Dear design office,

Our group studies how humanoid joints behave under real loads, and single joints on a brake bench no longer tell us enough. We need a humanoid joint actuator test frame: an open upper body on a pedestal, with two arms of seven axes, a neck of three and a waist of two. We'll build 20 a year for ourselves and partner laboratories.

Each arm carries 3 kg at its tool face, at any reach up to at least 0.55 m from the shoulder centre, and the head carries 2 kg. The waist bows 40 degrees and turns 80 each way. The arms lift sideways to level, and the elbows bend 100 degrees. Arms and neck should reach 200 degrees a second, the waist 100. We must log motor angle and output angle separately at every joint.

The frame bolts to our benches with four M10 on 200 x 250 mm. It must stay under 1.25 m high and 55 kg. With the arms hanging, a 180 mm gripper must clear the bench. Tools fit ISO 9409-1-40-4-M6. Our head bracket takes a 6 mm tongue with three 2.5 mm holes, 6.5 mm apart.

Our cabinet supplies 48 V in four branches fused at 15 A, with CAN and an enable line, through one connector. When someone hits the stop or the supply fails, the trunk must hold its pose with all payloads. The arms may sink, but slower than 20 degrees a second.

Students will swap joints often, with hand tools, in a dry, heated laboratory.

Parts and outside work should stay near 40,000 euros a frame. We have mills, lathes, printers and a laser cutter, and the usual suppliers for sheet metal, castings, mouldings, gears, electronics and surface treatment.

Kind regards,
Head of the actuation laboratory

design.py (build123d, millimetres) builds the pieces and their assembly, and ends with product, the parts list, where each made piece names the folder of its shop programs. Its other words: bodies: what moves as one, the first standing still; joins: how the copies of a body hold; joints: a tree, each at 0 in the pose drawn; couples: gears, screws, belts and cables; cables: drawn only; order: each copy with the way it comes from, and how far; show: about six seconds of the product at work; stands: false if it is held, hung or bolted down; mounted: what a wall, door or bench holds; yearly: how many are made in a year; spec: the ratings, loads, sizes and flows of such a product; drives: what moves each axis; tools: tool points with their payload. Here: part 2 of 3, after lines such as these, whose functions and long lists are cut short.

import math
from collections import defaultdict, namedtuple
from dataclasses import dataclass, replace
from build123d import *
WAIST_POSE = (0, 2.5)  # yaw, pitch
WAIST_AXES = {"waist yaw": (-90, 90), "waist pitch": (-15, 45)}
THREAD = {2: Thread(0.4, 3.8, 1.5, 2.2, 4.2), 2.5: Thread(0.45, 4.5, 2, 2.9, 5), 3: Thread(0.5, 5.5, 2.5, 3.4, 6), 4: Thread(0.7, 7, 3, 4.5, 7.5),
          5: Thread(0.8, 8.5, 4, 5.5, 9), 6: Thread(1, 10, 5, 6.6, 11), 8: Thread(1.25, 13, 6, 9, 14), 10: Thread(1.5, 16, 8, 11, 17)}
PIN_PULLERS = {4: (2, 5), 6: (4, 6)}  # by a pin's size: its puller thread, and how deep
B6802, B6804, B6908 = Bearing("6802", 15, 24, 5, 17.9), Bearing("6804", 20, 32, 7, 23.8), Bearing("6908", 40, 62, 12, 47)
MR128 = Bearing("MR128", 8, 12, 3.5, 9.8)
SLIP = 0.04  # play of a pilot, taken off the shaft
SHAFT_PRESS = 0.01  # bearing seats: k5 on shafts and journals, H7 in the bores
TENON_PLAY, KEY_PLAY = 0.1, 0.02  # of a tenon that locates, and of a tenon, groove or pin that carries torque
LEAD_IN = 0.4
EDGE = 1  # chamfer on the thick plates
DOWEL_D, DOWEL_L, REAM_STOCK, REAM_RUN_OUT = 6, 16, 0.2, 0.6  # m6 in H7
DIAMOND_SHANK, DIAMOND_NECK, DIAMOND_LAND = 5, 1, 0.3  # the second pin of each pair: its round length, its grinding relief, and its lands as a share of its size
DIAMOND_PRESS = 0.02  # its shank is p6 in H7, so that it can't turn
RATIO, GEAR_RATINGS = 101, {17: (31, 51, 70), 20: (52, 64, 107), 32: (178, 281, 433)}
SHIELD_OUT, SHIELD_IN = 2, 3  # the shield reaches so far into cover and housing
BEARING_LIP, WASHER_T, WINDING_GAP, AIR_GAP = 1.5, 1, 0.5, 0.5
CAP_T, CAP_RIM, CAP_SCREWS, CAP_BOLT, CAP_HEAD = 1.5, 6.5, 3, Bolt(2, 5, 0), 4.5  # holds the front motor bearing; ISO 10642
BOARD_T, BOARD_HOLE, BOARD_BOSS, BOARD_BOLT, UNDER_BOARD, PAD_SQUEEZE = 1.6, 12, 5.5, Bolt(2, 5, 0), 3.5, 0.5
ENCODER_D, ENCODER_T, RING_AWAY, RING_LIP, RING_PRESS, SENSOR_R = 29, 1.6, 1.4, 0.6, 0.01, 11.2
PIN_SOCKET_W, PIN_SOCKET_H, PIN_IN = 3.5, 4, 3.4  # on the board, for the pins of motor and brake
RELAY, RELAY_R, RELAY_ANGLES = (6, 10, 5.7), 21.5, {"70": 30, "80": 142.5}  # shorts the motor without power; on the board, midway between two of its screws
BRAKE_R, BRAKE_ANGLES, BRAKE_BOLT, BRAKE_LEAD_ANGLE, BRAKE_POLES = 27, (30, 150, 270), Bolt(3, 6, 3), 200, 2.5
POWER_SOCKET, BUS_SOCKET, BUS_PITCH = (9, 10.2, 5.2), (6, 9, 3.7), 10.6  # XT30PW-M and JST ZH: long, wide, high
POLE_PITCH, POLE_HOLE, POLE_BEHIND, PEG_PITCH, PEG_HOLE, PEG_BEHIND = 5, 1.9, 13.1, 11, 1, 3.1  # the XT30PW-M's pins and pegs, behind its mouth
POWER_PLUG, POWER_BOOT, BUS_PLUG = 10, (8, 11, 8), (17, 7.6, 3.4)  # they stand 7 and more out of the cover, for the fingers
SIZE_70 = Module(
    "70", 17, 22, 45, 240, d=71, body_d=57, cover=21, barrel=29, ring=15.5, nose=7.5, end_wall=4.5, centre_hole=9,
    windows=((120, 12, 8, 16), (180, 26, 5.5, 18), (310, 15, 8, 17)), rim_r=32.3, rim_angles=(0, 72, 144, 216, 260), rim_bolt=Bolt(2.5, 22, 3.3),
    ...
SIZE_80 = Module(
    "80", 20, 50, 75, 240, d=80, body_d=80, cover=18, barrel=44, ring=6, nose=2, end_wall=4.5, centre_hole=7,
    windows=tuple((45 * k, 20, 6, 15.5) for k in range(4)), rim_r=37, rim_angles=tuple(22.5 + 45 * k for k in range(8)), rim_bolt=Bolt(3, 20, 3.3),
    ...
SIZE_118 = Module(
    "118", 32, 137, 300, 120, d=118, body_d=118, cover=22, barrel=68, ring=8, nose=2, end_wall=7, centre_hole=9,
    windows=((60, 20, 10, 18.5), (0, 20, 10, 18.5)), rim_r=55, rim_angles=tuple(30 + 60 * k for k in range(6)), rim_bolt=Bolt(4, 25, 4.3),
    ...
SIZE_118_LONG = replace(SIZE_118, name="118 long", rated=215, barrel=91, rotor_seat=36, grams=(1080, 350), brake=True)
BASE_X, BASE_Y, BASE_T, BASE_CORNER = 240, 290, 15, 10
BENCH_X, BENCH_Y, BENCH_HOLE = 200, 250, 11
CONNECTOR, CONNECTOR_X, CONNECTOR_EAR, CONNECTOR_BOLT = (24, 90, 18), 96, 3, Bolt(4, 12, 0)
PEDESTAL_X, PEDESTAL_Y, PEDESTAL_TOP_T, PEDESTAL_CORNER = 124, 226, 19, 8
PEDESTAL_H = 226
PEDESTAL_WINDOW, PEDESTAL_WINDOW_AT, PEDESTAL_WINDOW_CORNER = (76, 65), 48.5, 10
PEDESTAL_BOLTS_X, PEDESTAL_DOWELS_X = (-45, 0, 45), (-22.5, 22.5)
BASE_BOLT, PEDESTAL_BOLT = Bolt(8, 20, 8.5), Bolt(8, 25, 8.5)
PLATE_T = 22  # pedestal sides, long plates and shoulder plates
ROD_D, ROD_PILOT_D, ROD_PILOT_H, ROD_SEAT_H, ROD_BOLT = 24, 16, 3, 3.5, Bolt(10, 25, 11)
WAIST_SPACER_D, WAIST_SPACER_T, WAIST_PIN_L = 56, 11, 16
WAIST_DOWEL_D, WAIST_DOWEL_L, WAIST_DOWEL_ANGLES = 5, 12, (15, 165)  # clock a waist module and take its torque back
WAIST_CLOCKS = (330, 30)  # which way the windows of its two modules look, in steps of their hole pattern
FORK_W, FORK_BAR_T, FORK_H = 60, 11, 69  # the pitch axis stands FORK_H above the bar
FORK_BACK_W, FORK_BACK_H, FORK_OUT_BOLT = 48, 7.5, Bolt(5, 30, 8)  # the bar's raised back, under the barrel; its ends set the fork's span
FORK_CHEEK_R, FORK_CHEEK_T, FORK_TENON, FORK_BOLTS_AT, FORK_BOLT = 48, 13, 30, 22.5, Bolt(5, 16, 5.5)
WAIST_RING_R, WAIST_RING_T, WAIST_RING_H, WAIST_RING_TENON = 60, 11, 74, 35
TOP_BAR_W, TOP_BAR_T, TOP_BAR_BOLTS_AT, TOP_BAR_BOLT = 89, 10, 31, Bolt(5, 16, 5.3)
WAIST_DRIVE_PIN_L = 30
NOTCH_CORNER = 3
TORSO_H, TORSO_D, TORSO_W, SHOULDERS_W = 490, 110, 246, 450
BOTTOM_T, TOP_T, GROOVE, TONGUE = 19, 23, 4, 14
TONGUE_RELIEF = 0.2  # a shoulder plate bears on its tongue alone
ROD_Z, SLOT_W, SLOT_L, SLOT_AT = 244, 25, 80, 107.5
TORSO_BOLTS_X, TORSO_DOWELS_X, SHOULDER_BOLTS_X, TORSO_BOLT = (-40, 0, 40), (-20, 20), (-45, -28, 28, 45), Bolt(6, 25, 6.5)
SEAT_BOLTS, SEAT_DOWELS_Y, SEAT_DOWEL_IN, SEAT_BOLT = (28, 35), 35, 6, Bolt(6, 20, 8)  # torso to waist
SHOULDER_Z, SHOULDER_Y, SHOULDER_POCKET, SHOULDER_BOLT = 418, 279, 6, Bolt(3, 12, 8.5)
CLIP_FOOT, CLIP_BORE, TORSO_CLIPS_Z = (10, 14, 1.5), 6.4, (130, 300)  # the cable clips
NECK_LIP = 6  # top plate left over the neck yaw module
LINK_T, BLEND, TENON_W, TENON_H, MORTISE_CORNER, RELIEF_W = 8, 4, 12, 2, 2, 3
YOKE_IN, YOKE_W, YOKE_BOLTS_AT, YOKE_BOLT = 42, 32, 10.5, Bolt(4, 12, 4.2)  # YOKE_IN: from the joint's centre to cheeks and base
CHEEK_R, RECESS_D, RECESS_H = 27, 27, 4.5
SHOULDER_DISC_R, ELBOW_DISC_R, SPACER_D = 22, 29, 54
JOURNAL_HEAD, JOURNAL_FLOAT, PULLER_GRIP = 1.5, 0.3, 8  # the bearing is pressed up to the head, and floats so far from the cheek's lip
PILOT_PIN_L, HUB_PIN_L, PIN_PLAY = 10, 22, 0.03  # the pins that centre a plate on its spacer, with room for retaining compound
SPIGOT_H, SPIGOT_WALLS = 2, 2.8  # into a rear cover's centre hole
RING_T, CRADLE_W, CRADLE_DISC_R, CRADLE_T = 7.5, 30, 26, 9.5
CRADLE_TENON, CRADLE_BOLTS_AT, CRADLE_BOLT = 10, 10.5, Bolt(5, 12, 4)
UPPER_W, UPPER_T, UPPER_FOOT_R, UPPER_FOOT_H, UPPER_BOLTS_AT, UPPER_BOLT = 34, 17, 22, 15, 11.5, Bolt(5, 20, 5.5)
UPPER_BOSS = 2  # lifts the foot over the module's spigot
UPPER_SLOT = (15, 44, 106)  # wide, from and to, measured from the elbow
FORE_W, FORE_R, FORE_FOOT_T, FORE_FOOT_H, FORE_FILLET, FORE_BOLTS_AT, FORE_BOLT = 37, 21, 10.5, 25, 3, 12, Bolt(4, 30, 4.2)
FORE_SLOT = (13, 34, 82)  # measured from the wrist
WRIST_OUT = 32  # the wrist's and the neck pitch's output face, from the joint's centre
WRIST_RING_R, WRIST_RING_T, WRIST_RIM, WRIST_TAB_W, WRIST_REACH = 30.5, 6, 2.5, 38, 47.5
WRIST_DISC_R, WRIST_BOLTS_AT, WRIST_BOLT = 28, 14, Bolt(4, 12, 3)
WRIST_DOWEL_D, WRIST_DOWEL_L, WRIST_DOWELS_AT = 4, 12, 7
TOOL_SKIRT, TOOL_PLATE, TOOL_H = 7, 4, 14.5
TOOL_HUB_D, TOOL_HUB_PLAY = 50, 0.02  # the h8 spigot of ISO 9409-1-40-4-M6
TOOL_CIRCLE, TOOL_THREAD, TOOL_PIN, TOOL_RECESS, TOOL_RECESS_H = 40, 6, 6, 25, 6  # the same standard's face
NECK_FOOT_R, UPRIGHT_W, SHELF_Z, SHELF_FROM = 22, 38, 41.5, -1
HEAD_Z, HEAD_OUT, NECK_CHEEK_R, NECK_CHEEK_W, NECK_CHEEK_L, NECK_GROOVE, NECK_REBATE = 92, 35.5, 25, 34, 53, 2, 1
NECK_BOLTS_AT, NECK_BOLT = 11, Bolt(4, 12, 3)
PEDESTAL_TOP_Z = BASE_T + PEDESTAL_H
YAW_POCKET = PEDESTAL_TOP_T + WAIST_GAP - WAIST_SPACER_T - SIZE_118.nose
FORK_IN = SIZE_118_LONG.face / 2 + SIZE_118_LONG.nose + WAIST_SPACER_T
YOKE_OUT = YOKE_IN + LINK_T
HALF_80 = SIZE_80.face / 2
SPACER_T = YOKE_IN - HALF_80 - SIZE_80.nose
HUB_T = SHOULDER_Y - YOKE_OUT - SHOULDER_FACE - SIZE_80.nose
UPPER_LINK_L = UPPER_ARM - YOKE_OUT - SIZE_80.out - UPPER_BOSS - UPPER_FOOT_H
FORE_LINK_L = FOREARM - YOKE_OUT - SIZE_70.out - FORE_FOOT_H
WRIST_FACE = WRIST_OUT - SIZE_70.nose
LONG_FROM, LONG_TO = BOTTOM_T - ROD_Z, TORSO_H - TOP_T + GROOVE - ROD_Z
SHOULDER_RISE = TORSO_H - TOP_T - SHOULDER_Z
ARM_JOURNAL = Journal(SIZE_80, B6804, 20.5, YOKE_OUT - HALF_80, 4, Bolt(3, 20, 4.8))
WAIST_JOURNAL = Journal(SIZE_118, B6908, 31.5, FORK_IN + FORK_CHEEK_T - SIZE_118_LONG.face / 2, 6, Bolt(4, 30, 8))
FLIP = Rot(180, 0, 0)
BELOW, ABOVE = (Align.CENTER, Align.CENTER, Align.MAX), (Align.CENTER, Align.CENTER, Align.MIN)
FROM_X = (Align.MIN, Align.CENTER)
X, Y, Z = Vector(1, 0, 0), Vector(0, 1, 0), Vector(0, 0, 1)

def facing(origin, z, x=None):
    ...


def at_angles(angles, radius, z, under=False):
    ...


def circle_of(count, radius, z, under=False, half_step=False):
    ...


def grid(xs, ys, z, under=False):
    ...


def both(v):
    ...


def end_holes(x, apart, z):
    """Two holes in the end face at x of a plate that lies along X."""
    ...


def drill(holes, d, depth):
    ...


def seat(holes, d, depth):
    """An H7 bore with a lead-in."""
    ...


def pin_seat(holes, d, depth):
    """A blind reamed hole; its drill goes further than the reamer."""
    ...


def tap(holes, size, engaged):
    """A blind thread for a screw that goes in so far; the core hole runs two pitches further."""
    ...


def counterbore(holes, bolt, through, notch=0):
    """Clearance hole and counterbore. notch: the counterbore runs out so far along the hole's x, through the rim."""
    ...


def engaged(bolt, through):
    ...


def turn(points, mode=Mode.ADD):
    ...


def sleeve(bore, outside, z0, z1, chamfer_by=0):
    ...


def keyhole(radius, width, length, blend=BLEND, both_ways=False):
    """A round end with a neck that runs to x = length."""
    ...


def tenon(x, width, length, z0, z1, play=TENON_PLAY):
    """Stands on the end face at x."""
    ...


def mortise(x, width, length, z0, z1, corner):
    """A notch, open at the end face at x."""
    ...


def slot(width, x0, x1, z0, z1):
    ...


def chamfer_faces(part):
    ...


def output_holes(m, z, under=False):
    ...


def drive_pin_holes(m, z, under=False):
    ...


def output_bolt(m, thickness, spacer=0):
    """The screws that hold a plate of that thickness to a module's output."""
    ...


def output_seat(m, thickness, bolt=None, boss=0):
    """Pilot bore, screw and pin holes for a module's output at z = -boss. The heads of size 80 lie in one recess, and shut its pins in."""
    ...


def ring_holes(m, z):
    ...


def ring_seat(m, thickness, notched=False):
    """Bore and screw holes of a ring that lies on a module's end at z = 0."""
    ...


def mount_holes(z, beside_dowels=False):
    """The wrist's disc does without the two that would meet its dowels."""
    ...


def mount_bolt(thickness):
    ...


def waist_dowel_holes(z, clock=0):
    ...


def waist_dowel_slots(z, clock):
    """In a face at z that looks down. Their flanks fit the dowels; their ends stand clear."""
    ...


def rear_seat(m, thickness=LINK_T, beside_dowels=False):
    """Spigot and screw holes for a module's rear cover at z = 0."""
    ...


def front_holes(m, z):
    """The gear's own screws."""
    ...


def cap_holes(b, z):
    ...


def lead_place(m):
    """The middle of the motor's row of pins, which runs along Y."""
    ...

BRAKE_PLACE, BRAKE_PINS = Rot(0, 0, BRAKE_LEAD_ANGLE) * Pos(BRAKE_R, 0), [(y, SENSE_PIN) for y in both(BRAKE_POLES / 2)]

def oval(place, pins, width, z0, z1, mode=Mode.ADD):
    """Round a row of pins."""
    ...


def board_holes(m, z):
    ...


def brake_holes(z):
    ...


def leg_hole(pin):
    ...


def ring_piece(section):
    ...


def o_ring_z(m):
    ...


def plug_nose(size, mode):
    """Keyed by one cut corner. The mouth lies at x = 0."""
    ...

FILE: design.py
def make_power_socket():
    long, wide, high = POWER_SOCKET
    leg, peg = POLE_HOLE - 0.2, PEG_HOLE - 0.1
    with BuildPart() as part:
        Box(long, wide, high, align=(Align.MAX, Align.CENTER, Align.MIN))
        with Locations(*grid([-POLE_BEHIND], both(POLE_PITCH / 2), high / 2)):
            Box(POLE_BEHIND - long, leg, leg, align=(*FROM_X, Align.MAX))
            Cylinder(leg / 2, high / 2 + BOARD_T + 0.5, align=BELOW)
        with Locations((-PEG_BEHIND, 0, 0)):
            Box(2 * peg, PEG_PITCH + peg, 0.6, align=ABOVE)
        with Locations(*grid([-PEG_BEHIND], both(PEG_PITCH / 2), 0)):
            Cylinder(peg / 2, BOARD_T + 0.5, align=BELOW)
        plug_nose(POWER_SOCKET, Mode.SUBTRACT)
    return part.part


def make_bus_socket():
    with BuildPart() as part:
        Box(*BUS_SOCKET, align=(Align.MAX, Align.CENTER, Align.MIN))
        plug_nose(BUS_SOCKET, Mode.SUBTRACT)
    return part.part


def make_pin_socket(pins):
    with BuildPart() as part:
        oval(Pos(), pins, PIN_SOCKET_W, 0, PIN_SOCKET_H)
        for y, d in pins:
            with Locations((0, y, 0)):
                Cylinder(leg_hole(d) / 2 - 0.1, BOARD_T, align=BELOW)
            with Locations((0, y, PIN_SOCKET_H)):
                Cylinder(d / 2, PIN_IN + 0.2, align=BELOW, mode=Mode.SUBTRACT)
                Cone(d / 2, d / 2 + LEAD_IN, LEAD_IN, align=BELOW, mode=Mode.SUBTRACT)
    return part.part


def make_motor_relay():
    with BuildPart() as part:
        Box(*RELAY, align=ABOVE)
    return part.part


def make_power_plug():
    with BuildPart() as part:
        Box(POWER_PLUG, *POWER_SOCKET[1:], align=(*FROM_X, Align.MIN))
        with BuildSketch(Plane.YZ.offset(POWER_PLUG)):
            with Locations((0, POWER_SOCKET[2] / 2)):
                RectangleRounded(*POWER_BOOT[1:], 2)
        extrude(amount=POWER_BOOT[0])
        plug_nose(POWER_SOCKET, Mode.ADD)
    return part.part


def make_bus_plug():
    with BuildPart() as part:
        with Locations((0, 0, BUS_SOCKET[2] / 2)):
            Box(*BUS_PLUG, align=(*FROM_X, Align.CENTER))
        plug_nose(BUS_SOCKET, Mode.ADD)
    return part.part


def connector_holes(x, z):
    return grid([x], both(CONNECTOR[1] / 2 + 5), z)


def make_base_connector():
    with BuildPart() as part:
        Box(*CONNECTOR, align=ABOVE)
        fillet(part.edges().filter_by(Axis.Z), 3)
        Box(12, CONNECTOR[1] + 20, CONNECTOR_EAR, align=ABOVE)
        drill(connector_holes(0, CONNECTOR_EAR), THREAD[CONNECTOR_BOLT.size].clear, CONNECTOR_EAR)
        with Locations((CONNECTOR[0] / 2, 0, CONNECTOR[2] / 2)):  # takes the cabinet's plug
            Box(24, CONNECTOR[1] - 12, CONNECTOR[2] - 6, mode=Mode.SUBTRACT)
    return part.part


def make_cable_clip():
    """Its tie is drawn tight round the leads, which run along X."""
    long, wide, thick = CLIP_FOOT
    with BuildPart() as part:
        Box(long, wide, thick, align=ABOVE)
        fillet(part.edges().filter_by(Axis.Z), 2)
        with Locations(facing((0, 0, thick + CLIP_BORE / 2), X)):
            Cylinder(CLIP_BORE / 2 + 1, long / 2)
            Cylinder(CLIP_BORE / 2, long / 2, mode=Mode.SUBTRACT)
    return part.part


def make_screw(size, length):
    thread = THREAD[size]
    with BuildPart() as part:
        turn([(0, -length), (size / 2, -length, 0.12 * size), (size / 2, 0), (thread.head / 2, 0), (thread.head / 2, size, 0.1 * size), (0, size)])
        with BuildSketch(Plane.XY.offset(size)):
            RegularPolygon(thread.key / 2, 6, major_radius=False)
        extrude(amount=-0.55 * size, mode=Mode.SUBTRACT)
    return part.part


def make_cap_screw():
    size, length = CAP_BOLT.size, CAP_BOLT.length
    with BuildPart() as part:
        turn([(0, -length), (size / 2, -length, 0.1 * size), (size / 2, (size - CAP_HEAD) / 2), (CAP_HEAD / 2, 0), (0, 0)])
        with BuildSketch():
            RegularPolygon(0.65, 6, major_radius=False)
        extrude(amount=-0.9, mode=Mode.SUBTRACT)
    return part.part


def make_drive_pin(d, length):
    """h8, with a puller thread in its outer end."""
    r, (size, depth) = (d - KEY_PLAY) / 2, PIN_PULLERS[d]
    return ring_piece([(0, 0), (r, 0, 0.1 * d), (r, length, 0.1), (size / 2, length), (size / 2, length - depth), (0, length - depth)])


def make_pin(d, length):
    return ring_piece([(0, 0), (d / 2, 0, min(0.1 * d, 0.8)), (d / 2, length, min(0.1 * d, 0.8)), (0, length)])


def make_diamond_pin(d, length):
    """Its head is relieved along X, the way to the pair's round dowel, and bears only on two lands across it."""
    land, tip = DIAMOND_LAND * d / 2, 0.4 * d
    with BuildPart() as part:
        add(make_pin(d, length))
        turn([(0, 0), ((d + DIAMOND_PRESS) / 2, 0, 0.1 * d), ((d + DIAMOND_PRESS) / 2, DIAMOND_SHANK), (0, DIAMOND_SHANK)])
        turn(sleeve(d - LEAD_IN, d, DIAMOND_SHANK, DIAMOND_SHANK + DIAMOND_NECK), Mode.SUBTRACT)
        with BuildSketch(Plane.XY.offset(DIAMOND_SHANK + DIAMOND_NECK)):
            Circle(d)
            flank = math.sqrt(d ** 2 / 4 - land ** 2)
            Polygon((tip, 0), (land, flank), (0, d), (-land, flank), (-tip, 0), (-land, -flank), (0, -d), (land, -flank), align=None, mode=Mode.SUBTRACT)
        extrude(amount=length, mode=Mode.SUBTRACT)
    return part.part


# ================================================================ pedestal
PEDESTAL_SIDES_Y = both((PEDESTAL_Y - PLATE_T) / 2)
BASE_HOLES = grid(PEDESTAL_BOLTS_X, PEDESTAL_SIDES_Y, 0, under=True)
PEDESTAL_TOP_HOLES = grid(PEDESTAL_BOLTS_X, PEDESTAL_SIDES_Y, PEDESTAL_TOP_T)


def make_base_plate():
    with BuildPart() as part:
        with BuildSketch():
            RectangleRounded(BASE_X, BASE_Y, BASE_CORNER)
        extrude(amount=BASE_T)
        chamfer_faces(part)
        drill(grid(both(BENCH_X / 2), both(BENCH_Y / 2), BASE_T), BENCH_HOLE, BASE_T)
        counterbore(BASE_HOLES, BASE_BOLT, BASE_T)
        pin_seat(grid(PEDESTAL_DOWELS_X, PEDESTAL_SIDES_Y, BASE_T), DOWEL_D, DOWEL_L / 2)
        drill(connector_holes(CONNECTOR_X, BASE_T), CONNECTOR_BOLT.size, BASE_T)
    return part.part


def edge_holes(xs, y, z=PLATE_T / 2):
    """In the upper or lower edge of a thick plate that lies with its height along Y."""
    return [facing((x, y, z), Y if y > 0 else -Y) for x in xs]


def make_pedestal_side():
    """The rod's seat runs down into the lower window: unscrewed, the rod drops out there, and the yaw module's cover comes off."""
    with BuildPart() as part:
        with BuildSketch():
            Rectangle(PEDESTAL_X, PEDESTAL_H)
            with Locations(*[(0, y) for y in both(PEDESTAL_WINDOW_AT)]):
                RectangleRounded(*PEDESTAL_WINDOW, PEDESTAL_WINDOW_CORNER, mode=Mode.SUBTRACT)
        extrude(amount=PLATE_T)
        with BuildSketch():
            SlotCenterPoint((0, -PEDESTAL_WINDOW_AT / 2), (0, 0), ROD_PILOT_D)
        extrude(amount=ROD_SEAT_H, mode=Mode.SUBTRACT)
        chamfer_faces(part)
        counterbore([Pos(0, 0, PLATE_T)], ROD_BOLT, PLATE_T)
        for y in both(PEDESTAL_H / 2):
            tap(edge_holes(PEDESTAL_BOLTS_X, y), PEDESTAL_BOLT.size, engaged(PEDESTAL_BOLT, PEDESTAL_TOP_T))
            pin_seat(edge_holes(PEDESTAL_DOWELS_X, y), DOWEL_D, DOWEL_L / 2 + 1)
    return part.part


def rod_section(between):
    end, pilot = between / 2 + ROD_PILOT_H, (ROD_PILOT_D - SLIP) / 2
    return [(0, -end), (pilot, -end, LEAD_IN), (pilot, -between / 2), (ROD_D / 2, -between / 2, 0.3), (ROD_D / 2, between / 2, 0.3), (pilot, between / 2), (pilot, end, LEAD_IN), (0, end)]


def rod(between):
    end = between / 2 + ROD_PILOT_H
    with BuildPart() as part:
        turn(rod_section(between))
        tap([Pos(0, 0, end), Pos(0, 0, -end) * FLIP], ROD_BOLT.size, engaged(ROD_BOLT, PLATE_T - ROD_PILOT_H))
    return part.part


def make_pedestal_rod():
    return rod(PEDESTAL_Y - 2 * PLATE_T)


def make_pedestal_top():
    m = SIZE_118
    with BuildPart() as part:
        with BuildSketch():
            RectangleRounded(PEDESTAL_X, PEDESTAL_Y, PEDESTAL_CORNER)
        extrude(amount=PEDESTAL_TOP_T)
        chamfer_faces(part)
        seat([FLIP], m.d, YAW_POCKET)
        drill([FLIP], m.ring_bore + 0.5, PEDESTAL_TOP_T)
        counterbore(ring_holes(m, PEDESTAL_TOP_T), m.ring_bolt, PEDESTAL_TOP_T)
        waist_dowel_slots(YAW_POCKET, WAIST_CLOCKS[0])
        counterbore(PEDESTAL_TOP_HOLES, PEDESTAL_BOLT, PEDESTAL_TOP_T)
        pin_seat(grid(PEDESTAL_DOWELS_X, PEDESTAL_SIDES_Y, 0, under=True), DOWEL_D, DOWEL_L / 2)
    return part.part


# ================================================================ waist; its bars lie along X
FORK_BAR_HOLES = grid(both(FORK_IN + FORK_CHEEK_T / 2), both(FORK_BOLTS_AT), 0, under=True)
TOP_BAR_END = SIZE_118_LONG.face / 2 + WAIST_RING_T
TOP_BAR_HOLES = grid(both(TOP_BAR_END - WAIST_RING_T / 2), both(TOP_BAR_BOLTS_AT), TOP_BAR_T)
TOP_BAR_DOWEL_HOLES = grid(both(SEAT_DOWELS_Y), [0], TOP_BAR_T)


def spacer_section(m, d, thickness):
    return sleeve(m.pilot_d, d, 0, thickness, LEAD_IN)


def spacer(m, d, thickness):
    with BuildPart() as part:
        turn(spacer_section(m, d, thickness))
        drill(output_holes(m, thickness), THREAD[m.out_size].clear, thickness)
        seat(drive_pin_holes(m, thickness), m.pins.d, thickness)
    return part.part


def pilot_pin_section(m, length):
    r = (m.pilot_d - PIN_PLAY) / 2
    return [(0, 0), (r, 0, 0.8), (r, length, 0.8), (0, length)]


def make_waist_pin():
    return ring_piece(pilot_pin_section(SIZE_118, WAIST_PIN_L))


def make_waist_spacer():
    return spacer(SIZE_118, WAIST_SPACER_D, WAIST_SPACER_T)


def journal_section(j):
    spigot, seat_r, head_r = (j.module.centre_hole - SLIP) / 2, (j.bearing.bore + SHAFT_PRESS) / 2, j.bearing.bore / 2 + JOURNAL_HEAD
    core, neck = (j.puller - THREAD[j.puller].pitch) / 2, j.reach + JOURNAL_FLOAT
    return [(core, -SPIGOT_H), (spigot, -SPIGOT_H, 0.3), (spigot, 0), (seat_r, 0, 0.8), (seat_r, neck), (head_r, neck, 0.3), (head_r, j.length, 0.5), (core, j.length)]


def journal_holes(j):
    return circle_of(j.module.journal_count, j.module.journal_r, j.length, half_step=True)


def journal(j):
    with BuildPart() as part:
        turn(journal_section(j))
        tap([Pos(0, 0, j.length)], j.puller, PULLER_GRIP)
        counterbore(journal_holes(j), j.bolt, j.length)
    return part.part


def make_waist_journal():
    return journal(WAIST_JOURNAL)


def make_fork_bar():
    end = FORK_IN + FORK_CHEEK_T
    with BuildPart() as part:
        Box(2 * end, FORK_W, FORK_BAR_T, align=ABOVE)
        Box(2 * FORK_IN, FORK_BACK_W, FORK_BAR_T + FORK_BACK_H, align=ABOVE)
        for x in both(end):
            mortise(x, FORK_TENON, FORK_CHEEK_T + NOTCH_CORNER, 0, FORK_BAR_T + FORK_BACK_H, NOTCH_CORNER)
        output_seat(SIZE_118, FORK_BAR_T + FORK_BACK_H, FORK_OUT_BOLT)
        counterbore(FORK_BAR_HOLES, FORK_BOLT, FORK_BAR_T)
    return part.part


def bearing_seat(b, thickness):
    """Open to the outside. The outer ring slides in it; the lip can touch that ring only."""
    seat([Pos(0, 0, thickness)], b.outside, b.width)
    drill([Pos(0, 0, thickness)], b.outside - 4, thickness)


def fork_cheek_blank():
    extrude(keyhole(FORK_CHEEK_R, FORK_W, FORK_H, 10), FORK_CHEEK_T)
    tenon(FORK_H, FORK_TENON, FORK_BAR_T, 0, FORK_CHEEK_T)
    tap(end_holes(FORK_H, FORK_BOLTS_AT, FORK_CHEEK_T / 2), FORK_BOLT.size, engaged(FORK_BOLT, FORK_BAR_T))


def make_fork_output_cheek():
    with BuildPart() as part:
        fork_cheek_blank()
        output_seat(SIZE_118, FORK_CHEEK_T)
    return part.part


def make_fork_bearing_cheek():
    with BuildPart() as part:
        fork_cheek_blank()
        bearing_seat(B6908, FORK_CHEEK_T)
    return part.part


def make_waist_ring():
    with BuildPart() as part:
        extrude(keyhole(WAIST_RING_R, TOP_BAR_W, WAIST_RING_H, 10), WAIST_RING_T)
        tenon(WAIST_RING_H, WAIST_RING_TENON, TOP_BAR_T - 0.2, 0, WAIST_RING_T)
        ring_seat(SIZE_118, WAIST_RING_T)
        waist_dowel_slots(0, WAIST_CLOCKS[1])
        tap(end_holes(WAIST_RING_H, TOP_BAR_BOLTS_AT, WAIST_RING_T / 2), TOP_BAR_BOLT.size, engaged(TOP_BAR_BOLT, TOP_BAR_T))
    return part.part


def make_waist_top_bar():
    with BuildPart() as part:
        Box(2 * TOP_BAR_END, TOP_BAR_W, TOP_BAR_T, align=ABOVE)
        for x in both(TOP_BAR_END):
            mortise(x, WAIST_RING_TENON, WAIST_RING_T + NOTCH_CORNER, 0, TOP_BAR_T, NOTCH_CORNER)
        counterbore(TOP_BAR_HOLES, TOP_BAR_BOLT, TOP_BAR_T)
        drill(grid(both(SEAT_BOLTS[1]), both(SEAT_BOLTS[0]), TOP_BAR_T), SEAT_BOLT.size, TOP_BAR_T)
        pin_seat(TOP_BAR_DOWEL_HOLES, DOWEL_D, SEAT_DOWEL_IN)
    return part.part


# ================================================================ torso
LONG_PLATES_Y = both((TORSO_W - PLATE_T) / 2)
TONGUES_Y = both(SHOULDERS_W / 2 - PLATE_T + TONGUE / 2)
BOTTOM_HOLES = grid(TORSO_BOLTS_X, LONG_PLATES_Y, 0, under=True)
SEAT_HOLES = grid(both(SEAT_BOLTS[0]), both(SEAT_BOLTS[1]), BOTTOM_T)
TOP_LONG_HOLES = grid(TORSO_BOLTS_X, LONG_PLATES_Y, TOP_T)
TOP_SHOULDER_HOLES = grid(SHOULDER_BOLTS_X, TONGUES_Y, TOP_T)


def make_bottom_plate():
    with BuildPart() as part:
        Box(TORSO_D, TORSO_W, BOTTOM_T, align=ABOVE)
        chamfer_faces(part)
        counterbore(BOTTOM_HOLES, TORSO_BOLT, BOTTOM_T)
        counterbore(SEAT_HOLES, SEAT_BOLT, BOTTOM_T)
        pin_seat(grid(TORSO_DOWELS_X, LONG_PLATES_Y, BOTTOM_T), DOWEL_D, DOWEL_L / 2)
        pin_seat(grid([0], both(SEAT_DOWELS_Y), 0, under=True), DOWEL_D, DOWEL_L - SEAT_DOWEL_IN + 1)
    return part.part


def make_long_plate():
    with BuildPart() as part:
        with BuildSketch():
            with Locations((0, (LONG_FROM + LONG_TO) / 2)):
                Rectangle(TORSO_D, LONG_TO - LONG_FROM)
            with Locations(*[(0, y) for y in both(SLOT_AT)]):
                SlotOverall(SLOT_L, SLOT_W, rotation=90, mode=Mode.SUBTRACT)
        extrude(amount=PLATE_T)
        chamfer_faces(part)
        seat([FLIP], ROD_PILOT_D, ROD_SEAT_H)
        counterbore([Pos(0, 0, PLATE_T)], ROD_BOLT, PLATE_T)
        for y in (LONG_FROM, LONG_TO):
            tap(edge_holes(TORSO_BOLTS_X, y), TORSO_BOLT.size, engaged(TORSO_BOLT, BOTTOM_T))
        pin_seat(edge_holes(TORSO_DOWELS_X, LONG_FROM), DOWEL_D, DOWEL_L / 2 + 1)
    return part.part


def make_cross_rod():
    return rod(TORSO_W - 2 * PLATE_T)


def make_top_plate():
    m = SIZE_70
    with BuildPart() as part:
        Box(TORSO_D, SHOULDERS_W, TOP_T, align=ABOVE)
        chamfer(part.faces().sort_by(Axis.Z)[-1].edges(), EDGE)
        for ys, width in ((LONG_PLATES_Y, PLATE_T), (TONGUES_Y, TONGUE)):
            with Locations(*grid([0], ys, 0)):
                Box(TORSO_D, width + TENON_PLAY, GROOVE, align=ABOVE, mode=Mode.SUBTRACT)
        counterbore(TOP_LONG_HOLES + TOP_SHOULDER_HOLES, TORSO_BOLT, TOP_T)
        seat([FLIP], m.body_d, TOP_T - NECK_LIP)
        drill([FLIP], m.ring_bore, TOP_T)
        counterbore(ring_holes(m, TOP_T), m.ring_bolt, TOP_T)
    return part.part


def make_shoulder_plate():
    """z = 0 is the inner face; X points up."""
    m = SIZE_80
    with BuildPart() as part:
        extrude(keyhole(TORSO_D / 2, TORSO_D, SHOULDER_RISE + GROOVE), PLATE_T)
        with Locations((SHOULDER_RISE - TONGUE_RELIEF, 0, TONGUE)):
            Box(GROOVE + TONGUE_RELIEF, TORSO_D, PLATE_T, align=(*FROM_X, Align.MIN), mode=Mode.SUBTRACT)
        chamfer_faces(part)
        seat([FLIP], m.d, SHOULDER_POCKET)
        drill([FLIP], m.ring_bore + 0.5, PLATE_T)
        counterbore(ring_holes(m, PLATE_T), SHOULDER_BOLT, PLATE_T)
        tap([facing((SHOULDER_RISE + GROOVE, y, TONGUE / 2), X) for y in SHOULDER_BOLTS_X], TORSO_BOLT.size, engaged(TORSO_BOLT, TOP_T - GROOVE))
    return part.part


# ================================================================ arms; a plate's z = 0 faces its module, and its neck runs along X
YOKE_HOLES = [Rot(0, 0, a) * h for a in (0, 180) for h in grid([YOKE_IN + LINK_T / 2], both(YOKE_BOLTS_AT), 0, under=True)]
CRADLE_HOLES = grid([YOKE_OUT - CRADLE_T / 2], both(CRADLE_BOLTS_AT), RING_T)
UPPER_FOOT_HOLES = grid([HALF_80 + RING_T - UPPER_T / 2], both(UPPER_BOLTS_AT), 0, under=True)
FORE_FOOT_HOLES = grid([WRIST_OUT + LINK_T / 2], both(FORE_BOLTS_AT), 0, under=True)
WRIST_HOLES = grid([WRIST_REACH - LINK_T / 2], both(WRIST_BOLTS_AT), WRIST_RING_T)
WRIST_DOWEL_HOLES = grid([WRIST_REACH - LINK_T / 2], both(WRIST_DOWELS_AT), 0, under=True)


def make_shoulder_hub():
    return spacer(SIZE_80, SPACER_D, HUB_T)


def make_arm_spacer():
    return spacer(SIZE_80, SPACER_D, SPACER_T)


def make_arm_journal():
    return journal(ARM_JOURNAL)


def make_pilot_pin():
    return ring_piece(pilot_pin_section(SIZE_80, PILOT_PIN_L))


def make_hub_pin():
    return ring_piece(pilot_pin_section(SIZE_80, HUB_PIN_L))

def yoke_base_blank(radius):
    """The cheeks' tenons bear on the ends of the mortises, whose corners are relieved: this sets the yoke's span."""
    extrude(keyhole(radius, YOKE_W, YOKE_OUT, both_ways=True), LINK_T)
    with BuildSketch(Plane.XY.offset(LINK_T)) as mortises:
        with Locations(*[(x, 0) for x in both(YOKE_OUT)]):
            Rectangle(2 * LINK_T, TENON_W)
        with Locations(*grid(both(YOKE_IN), both((TENON_W - RELIEF_W) / 2), 0)):
            Circle(RELIEF_W / 2)
    extrude(mortises.sketch, -TENON_H - 0.2, mode=Mode.SUBTRACT)
    counterbore(YOKE_HOLES, YOKE_BOLT, LINK_T, notch=5)


def make_shoulder_base():
    with BuildPart() as part:
        yoke_base_blank(SHOULDER_DISC_R)
        output_seat(SIZE_80, LINK_T)
    return part.part


def make_elbow_base():
    with BuildPart() as part:
        yoke_base_blank(ELBOW_DISC_R)
        rear_seat(SIZE_70)
    return part.part


def cheek_blank():
    extrude(keyhole(CHEEK_R, YOKE_W, YOKE_IN), LINK_T)
    tenon(YOKE_IN, TENON_W, TENON_H, 0, LINK_T)
    tap(end_holes(YOKE_IN, YOKE_BOLTS_AT, LINK_T / 2), YOKE_BOLT.size, engaged(YOKE_BOLT, LINK_T))


def make_output_cheek():
    with BuildPart() as part:
        cheek_blank()
        output_seat(SIZE_80, LINK_T)
    return part.part


def make_bearing_cheek():
    with BuildPart() as part:
        cheek_blank()
        bearing_seat(B6804, LINK_T)
    return part.part


def make_cradle_ring():
    """The mortise keys the base, whose screws' heads lie in steps at the corners."""
    with BuildPart() as part:
        extrude(keyhole(SIZE_80.d / 2, CRADLE_W, YOKE_OUT, 8), RING_T)
        mortise(YOKE_OUT, CRADLE_TENON, CRADLE_T + MORTISE_CORNER, 0, RING_T, MORTISE_CORNER)
        ring_seat(SIZE_80, RING_T, notched=True)
        counterbore(CRADLE_HOLES, CRADLE_BOLT, RING_T)
        with BuildSketch(Plane.XY.offset(RING_T)):
            for hole in CRADLE_HOLES:
                x, y, sink = hole.position.X, hole.position.Y, THREAD[CRADLE_BOLT.size].sink
                with Locations((x + sink / 2, y + math.copysign(sink / 2, y))):
                    RectangleRounded(2 * sink, 2 * sink, sink / 2)
        extrude(amount=-CRADLE_BOLT.sink, mode=Mode.SUBTRACT)
    return part.part


def make_cradle_base():
    with BuildPart() as part:
        extrude(keyhole(CRADLE_DISC_R, CRADLE_W, HALF_80, both_ways=True), CRADLE_T)
        for x in both(HALF_80):
            tenon(x, CRADLE_TENON, RING_T, 0, CRADLE_T, KEY_PLAY)
            tap(end_holes(x, CRADLE_BOLTS_AT, CRADLE_T / 2), CRADLE_BOLT.size, engaged(CRADLE_BOLT, RING_T))
        rear_seat(SIZE_80, CRADLE_T)
    return part.part


def foot_leg(x0, x1, width, height):
    """The block on a foot that takes a link's tenon."""
    with Locations(((x0 + x1) / 2, 0, 0)):
        Box(x1 - x0, width, height, align=ABOVE)
        with Locations((0, 0, height)):
            Box(x1 - x0, TENON_W, TENON_H + 0.2, align=BELOW, mode=Mode.SUBTRACT)


def make_upper_arm_foot():
    end = HALF_80 + RING_T
    with BuildPart() as part:
        extrude(keyhole(UPPER_FOOT_R, UPPER_W, end, 10), LINK_T)
        foot_leg(end - UPPER_T, end, UPPER_W, UPPER_FOOT_H)
        Cylinder(SIZE_80.out_d / 2 - 0.5, UPPER_BOSS, align=BELOW)
        output_seat(SIZE_80, LINK_T, boss=UPPER_BOSS)
        counterbore(UPPER_FOOT_HOLES, UPPER_BOLT, UPPER_FOOT_H)
    return part.part


def make_upper_arm_link():
    m, back = SIZE_80, RING_T - UPPER_T
    with BuildPart() as part:
        extrude(keyhole(m.d / 2, UPPER_W, UPPER_LINK_L, 12), RING_T)
        with BuildSketch():  # the thick bar stops short of the elbow's barrel
            Rectangle(UPPER_LINK_L, UPPER_W, align=FROM_X)
            Circle(m.d / 2 + 1, mode=Mode.SUBTRACT)
        extrude(amount=back)
        tenon(UPPER_LINK_L, TENON_W, TENON_H, back, RING_T)
        slot(*UPPER_SLOT, back, RING_T)
        ring_seat(m, RING_T, notched=True)
        tap(end_holes(UPPER_LINK_L, UPPER_BOLTS_AT, RING_T - UPPER_T / 2), UPPER_BOLT.size, engaged(UPPER_BOLT, UPPER_FOOT_H))
    return part.part


def make_forearm_foot():
    with BuildPart() as part:
        extrude(keyhole(FORE_R, FORE_W, WRIST_OUT + LINK_T, 10), FORE_FOOT_T)
        foot_leg(WRIST_OUT, WRIST_OUT + LINK_T, FORE_W, FORE_FOOT_H)
        fillet([e for e in part.edges().filter_by(Axis.Y) if (e.center() - Vector(WRIST_OUT, 0, FORE_FOOT_T)).length < 1e-3], FORE_FILLET)
        output_seat(SIZE_70, FORE_FOOT_T)
        counterbore(FORE_FOOT_HOLES, FORE_BOLT, FORE_FOOT_H, notch=5)
    return part.part


def make_forearm_link():
    with BuildPart() as part:
        extrude(keyhole(FORE_R, FORE_W, FORE_LINK_L, 10), LINK_T)
        tenon(FORE_LINK_L, TENON_W, TENON_H, 0, LINK_T)
        slot(*FORE_SLOT, 0, LINK_T)
        output_seat(SIZE_70, LINK_T)
        tap(end_holes(FORE_LINK_L, FORE_BOLTS_AT, LINK_T / 2), FORE_BOLT.size, engaged(FORE_BOLT, FORE_FOOT_H))
    return part.part


def make_wrist_ring():
    """Also carries the neck's pitch module. Its rim centres it on the black ring; the rebate in its tab takes the disc or the neck's foot."""
    m = SIZE_70
    with BuildPart() as part:
        extrude(keyhole(WRIST_RING_R, WRIST_TAB_W, WRIST_REACH).moved(Pos(0, 0, -WRIST_RIM)), WRIST_RING_T + WRIST_RIM)
        seat([Pos(0, 0, -WRIST_RIM) * FLIP], m.body_d, WRIST_RIM)
        with Locations((WRIST_REACH - LINK_T, 0, 0)):
            Box(LINK_T, WRIST_TAB_W, WRIST_RIM, align=(*FROM_X, Align.MAX), mode=Mode.SUBTRACT)
        drill([FLIP], m.ring_bore, WRIST_RING_T)
        counterbore(ring_holes(m, WRIST_RING_T), m.ring_bolt, WRIST_RING_T)
        counterbore(WRIST_HOLES, WRIST_BOLT, WRIST_RING_T, notch=5)
        seat(WRIST_DOWEL_HOLES, WRIST_DOWEL_D, WRIST_RING_T)
    return part.part


def wrist_tab_holes():
    """In the end of the plate that meets the wrist ring's tab."""
    tap(end_holes(WRIST_FACE, WRIST_BOLTS_AT, LINK_T / 2), WRIST_BOLT.size, engaged(WRIST_BOLT, WRIST_RING_T))
    pin_seat(end_holes(WRIST_FACE, WRIST_DOWELS_AT, LINK_T / 2), WRIST_DOWEL_D, WRIST_DOWEL_L / 2)


def make_wrist_disc():
    with BuildPart() as part:
        extrude(keyhole(WRIST_DISC_R, WRIST_TAB_W, WRIST_FACE), LINK_T)
        rear_seat(SIZE_70, beside_dowels=True)
        wrist_tab_holes()
    return part.part


def tool_flange_section():
    m, hub = SIZE_70, (TOOL_HUB_D - TOOL_HUB_PLAY) / 2
    return [(m.ring_bore / 2, -TOOL_SKIRT, LEAD_IN), (m.body_d / 2, -TOOL_SKIRT, 0.3), (m.body_d / 2, TOOL_PLATE, 0.5), (hub, TOOL_PLATE), (hub, TOOL_H, 0.5),
            (TOOL_RECESS / 2, TOOL_H, 0.3), (TOOL_RECESS / 2, TOOL_H - TOOL_RECESS_H), (m.pilot_d / 2, TOOL_H - TOOL_RECESS_H), (m.pilot_d / 2, 0, LEAD_IN), (m.ring_bore / 2, 0)]


def make_tool_flange():
    with BuildPart() as part:
        turn(tool_flange_section())
        counterbore(output_holes(SIZE_70, TOOL_H), output_bolt(SIZE_70, TOOL_H), TOOL_H)
        tap(circle_of(4, TOOL_CIRCLE / 2, TOOL_H), TOOL_THREAD, 8)  # ISO 9409-1-40-4-M6 with its 6 H7 pin hole
        pin_seat(at_angles([45], TOOL_CIRCLE / 2, TOOL_H), TOOL_PIN, TOOL_PIN)
    return part.part


# ================================================================ neck
SHELF_END = HEAD_OUT + NECK_GROOVE
SHELF_HOLES = [hole * Rot(0, 0, 90) for hole in grid(both(NECK_BOLTS_AT), [WRIST_OUT + LINK_T / 2], LINK_T)]
NECK_CHEEK_HOLES = grid([HEAD_Z - SHELF_Z - LINK_T / 2], both(NECK_BOLTS_AT), LINK_T)


def make_neck_foot():
    with BuildPart() as part:
        extrude(keyhole(NECK_FOOT_R, WRIST_TAB_W, WRIST_FACE), LINK_T)
        output_seat(SIZE_70, LINK_T)
        wrist_tab_holes()
    return part.part


def make_neck_upright():
    with BuildPart() as part:
        extrude(keyhole(UPRIGHT_W / 2, UPRIGHT_W, SHELF_Z + NECK_REBATE), LINK_T)
        output_seat(SIZE_70, LINK_T)
        tap(end_holes(SHELF_Z + NECK_REBATE, NECK_BOLTS_AT, LINK_T / 2), NECK_BOLT.size, engaged(NECK_BOLT, LINK_T - NECK_REBATE))
    return part.part


def make_neck_shelf():
    """Lies on the upright, which stands in its rebate, and reaches forward to the cheek."""
    side, half, back = WRIST_OUT + LINK_T, NECK_CHEEK_W / 2, UPRIGHT_W / 2
    with BuildPart() as part:
        with BuildSketch() as outline:
            Polygon((-back, SHELF_FROM), (back + 3, SHELF_FROM), (back + 3, -half), (SHELF_END, -half), (SHELF_END, half), (HEAD_OUT - 3, half), (back, side - LINK_T), (back, side), (-back, side), align=None)
            fillet([outline.vertices().sort_by_distance(p)[0] for p in ((back + 3, SHELF_FROM), (HEAD_OUT - 3, half), (back, side - LINK_T))], BLEND)
        extrude(amount=LINK_T)
        with Locations((0, side - LINK_T / 2, 0)):
            Box(2 * SHELF_END, LINK_T, NECK_REBATE, align=ABOVE, mode=Mode.SUBTRACT)
        counterbore(SHELF_HOLES, NECK_BOLT, LINK_T, notch=5)
        tap(end_holes(SHELF_END, NECK_BOLTS_AT, LINK_T / 2), NECK_BOLT.size, engaged(NECK_BOLT, LINK_T - NECK_GROOVE))
    return part.part


def make_neck_cheek():
    """Its groove keys the shelf's end against the roll's torque."""
    with BuildPart() as part:
        extrude(keyhole(NECK_CHEEK_R, NECK_CHEEK_W, NECK_CHEEK_L, 10), LINK_T)
        with Locations((HEAD_Z - SHELF_Z - LINK_T / 2, 0, 0)):
            Box(LINK_T + KEY_PLAY, NECK_CHEEK_W, NECK_GROOVE, align=ABOVE, mode=Mode.SUBTRACT)
        output_seat(SIZE_70, LINK_T)
        counterbore(NECK_CHEEK_HOLES, NECK_BOLT, LINK_T)
    return part.part


# ================================================================ where every copy stands, what it moves with, and how it gets there
PLACES, BODIES = defaultdict(list), defaultdict(list, pedestal=[])
JOINS, JOINTS, COUPLES, DRIVES, TOOLS, MODULES = [], [], [], [], [], {}
Unit = namedtuple("Unit", "size place body step")
BRANCH_ENDS = ("waist pitch", "neck roll", "hand turn")
POWER, BUS_IN, BUS_OUT = range(3)  # a module's sockets


def way(place, local=Z):
    return [round(v, 6) for v in (place * Pos(local)).position - place.position]


def point(place, local=(0, 0, 0)):
    return [round(v, 4) for v in (place * Pos(local)).position]


def copy(name, place, body):
    PLACES[name].append(place)
    BODIES[body].append(f"{name}-{len(PLACES[name])}")
    return BODIES[body][-1]


def put(copies, place=None, side=Z, travel=30):
    """A step of the assembly: the copies come from that side of the place."""
    step = {"put": [copies] if isinstance(copies, str) else list(copies)}
    return step if place is None else {**step, "from": way(place, side), "travel": travel}


def group(name, steps, place, side=Z, travel=60):
    """Built aside, then put in as one."""
    return [{"group": name, "steps": steps}, put("@" + name, place, side, travel)]


def screws(place, holes, bolt, body):
    names = [copy(f"Screw M{bolt.size:g}x{bolt.length}", place * hole * Pos(0, 0, -bolt.sink), body) for hole in holes]
    return put(names, place * holes[0], Z, bolt.length + bolt.sink + 1)


def dowels(place, holes, host, body, depth, name):
    names = [copy(name, place * hole * Pos(0, 0, -depth), body) for hole in holes]
    JOINS.extend([name, host, "press"] for name in names)  # the round ones are a transition fit, shut in by the plate that follows
    return put(names, place * holes[0], Z, DOWEL_L)


def dowel_pairs(place, holes, host, body, depth=DOWEL_L / 2, names=("Dowel", "Diamond pin")):
    """In each two holes a round dowel and a diamond pin, which takes up the error of their distance."""
    turned = [facing(b.position, way(b), a.position - b.position) for a, b in zip(holes[::2], holes[1::2])]
    return [dowels(place, some, host, body, depth, name) for some, name in zip((holes[::2], turned), names)]


def bearing(b, place, inner_body, outer_body):
    return [copy(f"Inner ring {b.name}", place, inner_body), copy(f"Outer ring {b.name}", place, outer_body)]


def joint_module(name, m, place, out_place, parent, child, axis, angle, limits, housing_moves=False, housing_name=None):
    """One module and its joint. place: its housing; out_place: its output, which shares z with it. Returns its steps as a group."""
    fixed, out, rotor_body = (child, parent, name + " rotor") if housing_moves else (parent, child, name + " rotor")
    size, b, at = m.name.split()[0], m.bearing, lambda z: place * Pos(0, 0, z)
    for body in (parent, child):
        BODIES.setdefault(body, [])

    housing_, stator = copy(housing_name or f"Housing {m.name}", place, fixed), copy(f"Stator {m.name}", place, fixed)
    shaft_, rotor = copy(f"Motor shaft {m.name}", place, rotor_body), copy(f"Rotor {m.name}", place, rotor_body)
    rear, front = bearing(b, at(m.cover), rotor_body, fixed), bearing(b, at(m.front_bearing), rotor_body, fixed)
    steady = bearing(MR128, at(m.shaft_from), out, rotor_body)
    washer, shield_ = copy(f"Wave washer {b.name}", at(m.cover - WASHER_T), fixed), copy(f"Bearing shield {size}", place, fixed)
    cap, circlip = copy(f"Bearing cap {b.name}", at(m.gear_floor), fixed), copy("Circlip", at(m.clip_z), rotor_body)
    cap_screws = [copy("Countersunk screw M2x5", place * hole, fixed) for hole in cap_holes(b, m.gear_floor + CAP_T)]
    brake = [copy("Brake", place, fixed), copy("Brake disc", place, rotor_body)] if m.brake else []
    brake_steps = [put(brake, place, Z, 25), screws(place, brake_holes(m.cover - SHIELD_OUT), BRAKE_BOLT, fixed)] if brake else []
    motor_ring = copy("Motor encoder ring", at(m.board_top + RING_AWAY), rotor_body)
    output_ring = copy("Output encoder ring", out_place * Pos(0, 0, m.tube_from - RING_LIP), out)
    shift = m.red_end - SIZES[size].red_end  # the long module takes the same gear unit
    gear_at, gear_out = at(shift), out_place * Pos(0, 0, shift)
    wave, flex = copy(f"Wave generator {size}", gear_at, rotor_body), copy(f"Flexspline {size}", gear_out, out)
    inner = copy(f"Output bearing inner {size}", gear_out, out)
    gear = [copy(f"{piece} {size}", gear_at, fixed) for piece in ("Circular spline", "Output bearing outer", "Output seal")] + [flex, inner]
    dowel_steps = [dowels(gear_at, waist_dowel_holes(SIZE_118.face), gear[1], fixed, WAIST_DOWEL_L / 2, "Waist dowel")] if size == "118" else []
    o_ring = copy(f"O-ring {size}", at(o_ring_z(m)), fixed)
    tube_ = copy(f"Encoder tube {m.name}", out_place * Pos(0, 0, m.tube_from), out)
    cover_, board_ = copy(f"Rear cover {size}", place, fixed), copy(f"Driver board {size}", at(m.board_z), fixed)
    pad = [copy(f"Heat pad {size}", at(m.board_z) * lead_place(m), fixed)] if m.heat_pad else []
    sockets, plug_steps = [copy("Motor socket 118" if size == "118" else "Motor socket", at(m.board_top) * lead_place(m), fixed)], []
    sockets += [copy("Brake socket", at(m.board_top) * BRAKE_PLACE, fixed)] if size == "118" else []
    sockets += [copy("Motor relay", at(m.board_top) * Rot(0, 0, RELAY_ANGLES[size]) * Pos(RELAY_R, 0), fixed)] if size in RELAY_ANGLES else []
    for k, kind in enumerate(("Power", "Bus", "Bus")):
        mouth = socket_place(m, place, k)
        sockets.append(copy(f"{kind} socket", mouth, fixed))
        plug = copy("Bus end plug" if k == BUS_OUT and name.endswith(BRANCH_ENDS) else f"{kind} plug", mouth, fixed)
        JOINS.append([plug, sockets[-1], "press"])
        plug_steps.append(put(plug, mouth, X, 20))
    JOINS.extend([[stator, housing_, "glue"], [rotor, shaft_, "glue"], [rear[0], shaft_, "press"], [front[0], shaft_, "press"], [shield_, housing_, "press"],
                  [motor_ring, shaft_, "press"], [circlip, shaft_, "snap"], [tube_, inner, "press"], [output_ring, tube_, "press"],
                  *([socket, board_, "solder"] for socket in sockets), *([p, board_, "glue"] for p in pad)])

    steps = [put(housing_), put(stator, place, -Z, m.barrel),
             *group(name + " shaft", [put(shaft_), put(rotor, place, -Z, m.core_to), put(rear, place, -Z, 20), put(steady, place, -Z, 8)], place, -Z, m.out),
             *group(name + " shield", [put(shield_), put(washer, place, Z, 12), *brake_steps], place, -Z, 35),
             put(front, place, Z, m.gear_depth + 20), put(cap, place, Z, m.gear_depth + 15), put(cap_screws, place, Z, 8),
             put(wave, place, Z, m.gear_depth + 15), put(circlip, place, Z, 8), put(motor_ring, place, -Z, 10),
             *group(name + " gear", [put(gear), *dowel_steps, put(o_ring, place, -Z, m.gear_depth + 5), put(tube_, place, -Z, 30)], place, Z, m.red_end + 5),
             screws(place, front_holes(m, m.face), m.front_bolt, fixed),
             *group(name + " board", [put(board_), put(sockets, place, Z, 10), *(put(p, place, -Z, 5) for p in pad)], place, -Z, 20),
             screws(place, board_holes(m, m.board_z), BOARD_BOLT, fixed), put(output_ring, place, -Z, 10), put(cover_, place, -Z, 25),
             screws(place, at_angles(m.rim_angles, m.rim_r, 0, under=True), m.rim_bolt, fixed), *plug_steps]

    JOINTS.append({"name": name, "type": "hinge", "on": parent, "moves": child, "at": point(place, (0, 0, m.out)), "axis": axis, "range": [v - angle for v in limits]})
    JOINTS.append({"name": rotor_body, "type": "hinge", "on": fixed, "moves": rotor_body, "at": point(place, (0, 0, m.core_to)), "axis": axis})
    COUPLES.append({"follows": rotor_body, "drive": name, "ratio": RATIO if housing_moves else -RATIO, "between": [wave, flex], "unit": True})
    DRIVES.append({"joint": name, "by": [stator, rotor], "rated": m.rated, "peak": m.peak, "speed": m.speed, **({"brake": True} if m.brake else {})})
    MODULES[name] = Unit(m, place, fixed, {"group": name + " module", "steps": steps})
    return MODULES[name].step


SIZES = {m.name: m for m in (SIZE_70, SIZE_80, SIZE_118)}


def socket_place(m, place, k):
    """The mouth of the power socket, or of one of the two bus sockets."""
    x, y = (m.power_x, 0) if k == POWER else (m.bus_x, BUS_PITCH * (k - 1.5))
    return place * Rot(0, 0, m.windows[k != POWER][0]) * Pos(x, y, m.board_top)


def fit_module(step, place=None, side=Z, travel=60):
    return [step, put("@" + step["group"], place, side, travel)]


def module_under(plate, m, length, clock=0):
    """A module's place, if the plate's z = 0 lies that far from its rear face."""
    return plate * Pos(0, 0, -length) * Rot(0, 0, clock)


def module_behind(plate, clock):
    """A module's place, if the plate lies on its rear face."""
    return plate * FLIP * Rot(0, 0, clock)


def output_screws(m, plate, thickness, body, spacer=0):
    return screws(plate, output_holes(m, thickness), output_bolt(m, thickness, spacer), body)


def pilot_pin(name, m, spacer_place, spacer_copy, body):
    """Centres a cheek or bar on the spacer. It goes in from outside, and is knocked out through the module's bore."""
    pin = copy(name, spacer_place * Pos(0, 0, m.pilot_h), body)
    JOINS.append([pin, spacer_copy, "glue"])
    return put(pin, spacer_place, Z, 25)


def drive_pins(joint, plate, body, spacer, bonded_in=None):
    """They slide from outside through plate and spacer into the joint's output flange, so no pressing force passes its bearing.

    Those of size 80 lie dry under the screws' heads; the waist's stay in their spacer by medium retaining compound, which a puller breaks.
    """
    pins = MODULES[joint].size.pins
    length = WAIST_DRIVE_PIN_L if bonded_in else math.floor(pins.depth + spacer + LINK_T - RECESS_H)
    names = [copy(f"Drive pin {pins.d}x{length}", plate * hole, body) for hole in drive_pin_holes(MODULES[joint].size, -spacer - pins.depth)]
    JOINS.extend([name, bonded_in, "glue"] for name in names if bonded_in)
    return put(names, plate, Z, length + 5)


def fit_journal(name, j, rear_face, body, cheek_body):
    """The bearing is pressed onto the journal while that lies on its head; the two then slide into the cheek as one."""
    b, journal_ = j.bearing, copy(name, rear_face, body)
    place = rear_face * Pos(0, 0, j.reach + JOURNAL_FLOAT - b.width)
    rings = bearing(b, place, body, cheek_body) + ([copy("Seal 6908", place, cheek_body)] if b is B6908 else [])
    JOINS.append([rings[0], journal_, "press"])
    return [*group(journal_ + " with bearing", [put(journal_), put(rings, place, -Z, j.length + 5)], rear_face, Z, j.length + 8), screws(rear_face, journal_holes(j), j.bolt, body)]


def plates_on_rod(plate, rod_name, frame, width, body):
    """Two upright plates and the rod between them; the frame's origin is the rod's middle."""
    sides = [frame * facing((0, s * (width / 2 - PLATE_T), 0), s * Y, -s * X) for s in (-1, 1)]
    rod_screw = lambda side: screws(side, [Pos(0, 0, PLATE_T)], ROD_BOLT, body)
    return [put(copy(plate, sides[0], body)), put(copy(rod_name, frame * facing((0, 0, 0), Y), body), frame, Y, 10), rod_screw(sides[0]),
            put(copy(plate, sides[1], body), frame, Y, 10), rod_screw(sides[1])]


def build_pedestal(yaw):
    m, body, floor, top = SIZE_118, "pedestal", Pos(), Pos(0, 0, PEDESTAL_TOP_Z)
    base, lid = copy("Base plate", floor, body), copy("Pedestal top", top, body)
    place = module_under(top, m, m.face - YAW_POCKET, WAIST_CLOCKS[0])
    unit = joint_module("waist yaw", m, place, module_under(yaw * Rot(0, 0, 90), m, m.out + WAIST_SPACER_T), body, "waist", way(yaw), WAIST_POSE[0], WAIST_AXES["waist yaw"])
    return [put(base), *dowel_pairs(floor, grid(PEDESTAL_DOWELS_X, PEDESTAL_SIDES_Y, BASE_T), base, body),
            *group("pedestal sides", plates_on_rod("Pedestal side", "Pedestal rod", Pos(0, 0, BASE_T + PEDESTAL_H / 2), PEDESTAL_Y, body), floor, Z, 20),
            screws(floor, BASE_HOLES, BASE_BOLT, body),
            put(copy("Base connector", Pos(CONNECTOR_X, 0, BASE_T), body), floor), screws(floor, connector_holes(CONNECTOR_X, BASE_T + CONNECTOR_EAR), CONNECTOR_BOLT, body),
            *group("pedestal top", [put(lid), *dowel_pairs(top, grid(PEDESTAL_DOWELS_X, PEDESTAL_SIDES_Y, 0, under=True), lid, body), *fit_module(unit, top, -Z, 20),
                                    screws(top, ring_holes(m, PEDESTAL_TOP_T), m.ring_bolt, body)], top, Z, 120),
            screws(top, PEDESTAL_TOP_HOLES, PEDESTAL_BOLT, body)]


def build_waist(yaw, pitch):
    m, bar = SIZE_118_LONG, yaw * Rot(0, 0, 90)
    centre = yaw * Pos(0, 0, FORK_BAR_T + FORK_H)
    output_cheek, other_cheek = (centre * facing((0, s * FORK_IN, 0), s * Y, -Z) for s in (1, -1))
    yaw_spacer_at, pitch_spacer_at = (p * Pos(0, 0, -WAIST_SPACER_T) for p in (bar, output_cheek))
    yaw_spacer, pitch_spacer = (copy("Waist spacer", p, "waist") for p in (yaw_spacer_at, pitch_spacer_at))
    fork = [put(copy("Fork bar", bar, "waist")), put(copy("Fork output cheek", output_cheek, "waist"), yaw, Z, 20),
            put(copy("Fork bearing cheek", other_cheek, "waist"), yaw, Z, 20), screws(bar, FORK_BAR_HOLES, FORK_BOLT, "waist")]

    rings = [pitch * facing((0, s * m.face / 2, 0), s * Y, Z) for s in (1, -1)]
    place, top_bar = module_under(rings[0], m, m.face, WAIST_CLOCKS[1]), pitch * Pos(0, 0, WAIST_RING_H) * Rot(0, 0, 90)
    unit = joint_module("waist pitch", m, place, module_under(pitch_spacer_at, m, m.out), "waist", "torso", way(pitch, Y), WAIST_POSE[1], WAIST_AXES["waist pitch"], housing_moves=True)
    barrel = [*fit_module(unit)]
    for ring in rings:
        barrel += [put(copy("Waist ring", ring, "torso"), ring, Z, 15), screws(ring, ring_holes(m, WAIST_RING_T), m.ring_bolt, "torso")]
    bar_copy = copy("Waist top bar", top_bar, "torso")
    barrel += [put(bar_copy, top_bar, Z, 15), screws(top_bar, TOP_BAR_HOLES, TOP_BAR_BOLT, "torso"), put(pitch_spacer, output_cheek, Z, 15)]
    return [put(yaw_spacer, yaw), *group("fork", fork, yaw), pilot_pin("Waist pin", m, yaw_spacer_at, yaw_spacer, "waist"),
            drive_pins("waist yaw", bar, "waist", WAIST_SPACER_T, yaw_spacer), screws(bar, output_holes(m, FORK_BAR_T + FORK_BACK_H), FORK_OUT_BOLT, "waist"),
            *group("waist barrel", barrel, yaw, Z, 130), pilot_pin("Waist pin", m, pitch_spacer_at, pitch_spacer, "waist"),
            drive_pins("waist pitch", output_cheek, "waist", WAIST_SPACER_T, pitch_spacer), output_screws(m, output_cheek, FORK_CHEEK_T, "waist"),
            *fit_journal("Waist journal", WAIST_JOURNAL, place * FLIP, "torso", "waist"),
            *dowel_pairs(top_bar, TOP_BAR_DOWEL_HOLES, bar_copy, "torso", SEAT_DOWEL_IN)]


def build_torso(torso, top_steps):
    bottom, top = copy("Bottom plate", torso, "torso"), torso * Pos(0, 0, TORSO_H - TOP_T)
    frame = [put(bottom), *dowel_pairs(torso, grid(TORSO_DOWELS_X, LONG_PLATES_Y, BOTTOM_T), bottom, "torso"),
             *group("long plates", plates_on_rod("Long plate", "Cross rod", torso * Pos(0, 0, ROD_Z), TORSO_W, "torso"), torso, Z, 20), screws(torso, BOTTOM_HOLES, TORSO_BOLT, "torso")]
    lid = [put(copy("Top plate", top, "torso")), *top_steps, screws(top, TOP_SHOULDER_HOLES, TORSO_BOLT, "torso")]
    return [*group("torso frame", frame, torso, Z, 20), screws(torso, SEAT_HOLES, SEAT_BOLT, "torso"), *group("shoulders", lid, torso, Z, 130), screws(top, TOP_LONG_HOLES, TORSO_BOLT, "torso")]


def yoke(base_name, base, body):
    """A base with its two cheeks; the output cheek stands at the base's +X. Returns the steps and that cheek's place."""
    output_cheek, other = (base * facing((s * YOKE_IN, 0, YOKE_OUT), s * X, -Z) for s in (1, -1))
    return [put(copy(base_name, base, body)), put(copy("Output cheek", output_cheek, body), base, Z, 10),
            put(copy("Bearing cheek", other, body), base, Z, 10), screws(base, YOKE_HOLES, YOKE_BOLT, body)], output_cheek


def close_yoke(joint, cheek, spacer_copy, yoke_body):
    unit = MODULES[joint]
    return [pilot_pin("Pilot pin", unit.size, cheek * Pos(0, 0, -SPACER_T), spacer_copy, yoke_body), drive_pins(joint, cheek, yoke_body, SPACER_T),
            output_screws(unit.size, cheek, LINK_T, yoke_body, SPACER_T), *fit_journal("Arm journal", ARM_JOURNAL, unit.place * FLIP, unit.body, yoke_body)]


def rear_screws(plate, body, thickness=LINK_T, beside_dowels=False):
    return screws(plate, mount_holes(thickness, beside_dowels), mount_bolt(thickness), body)
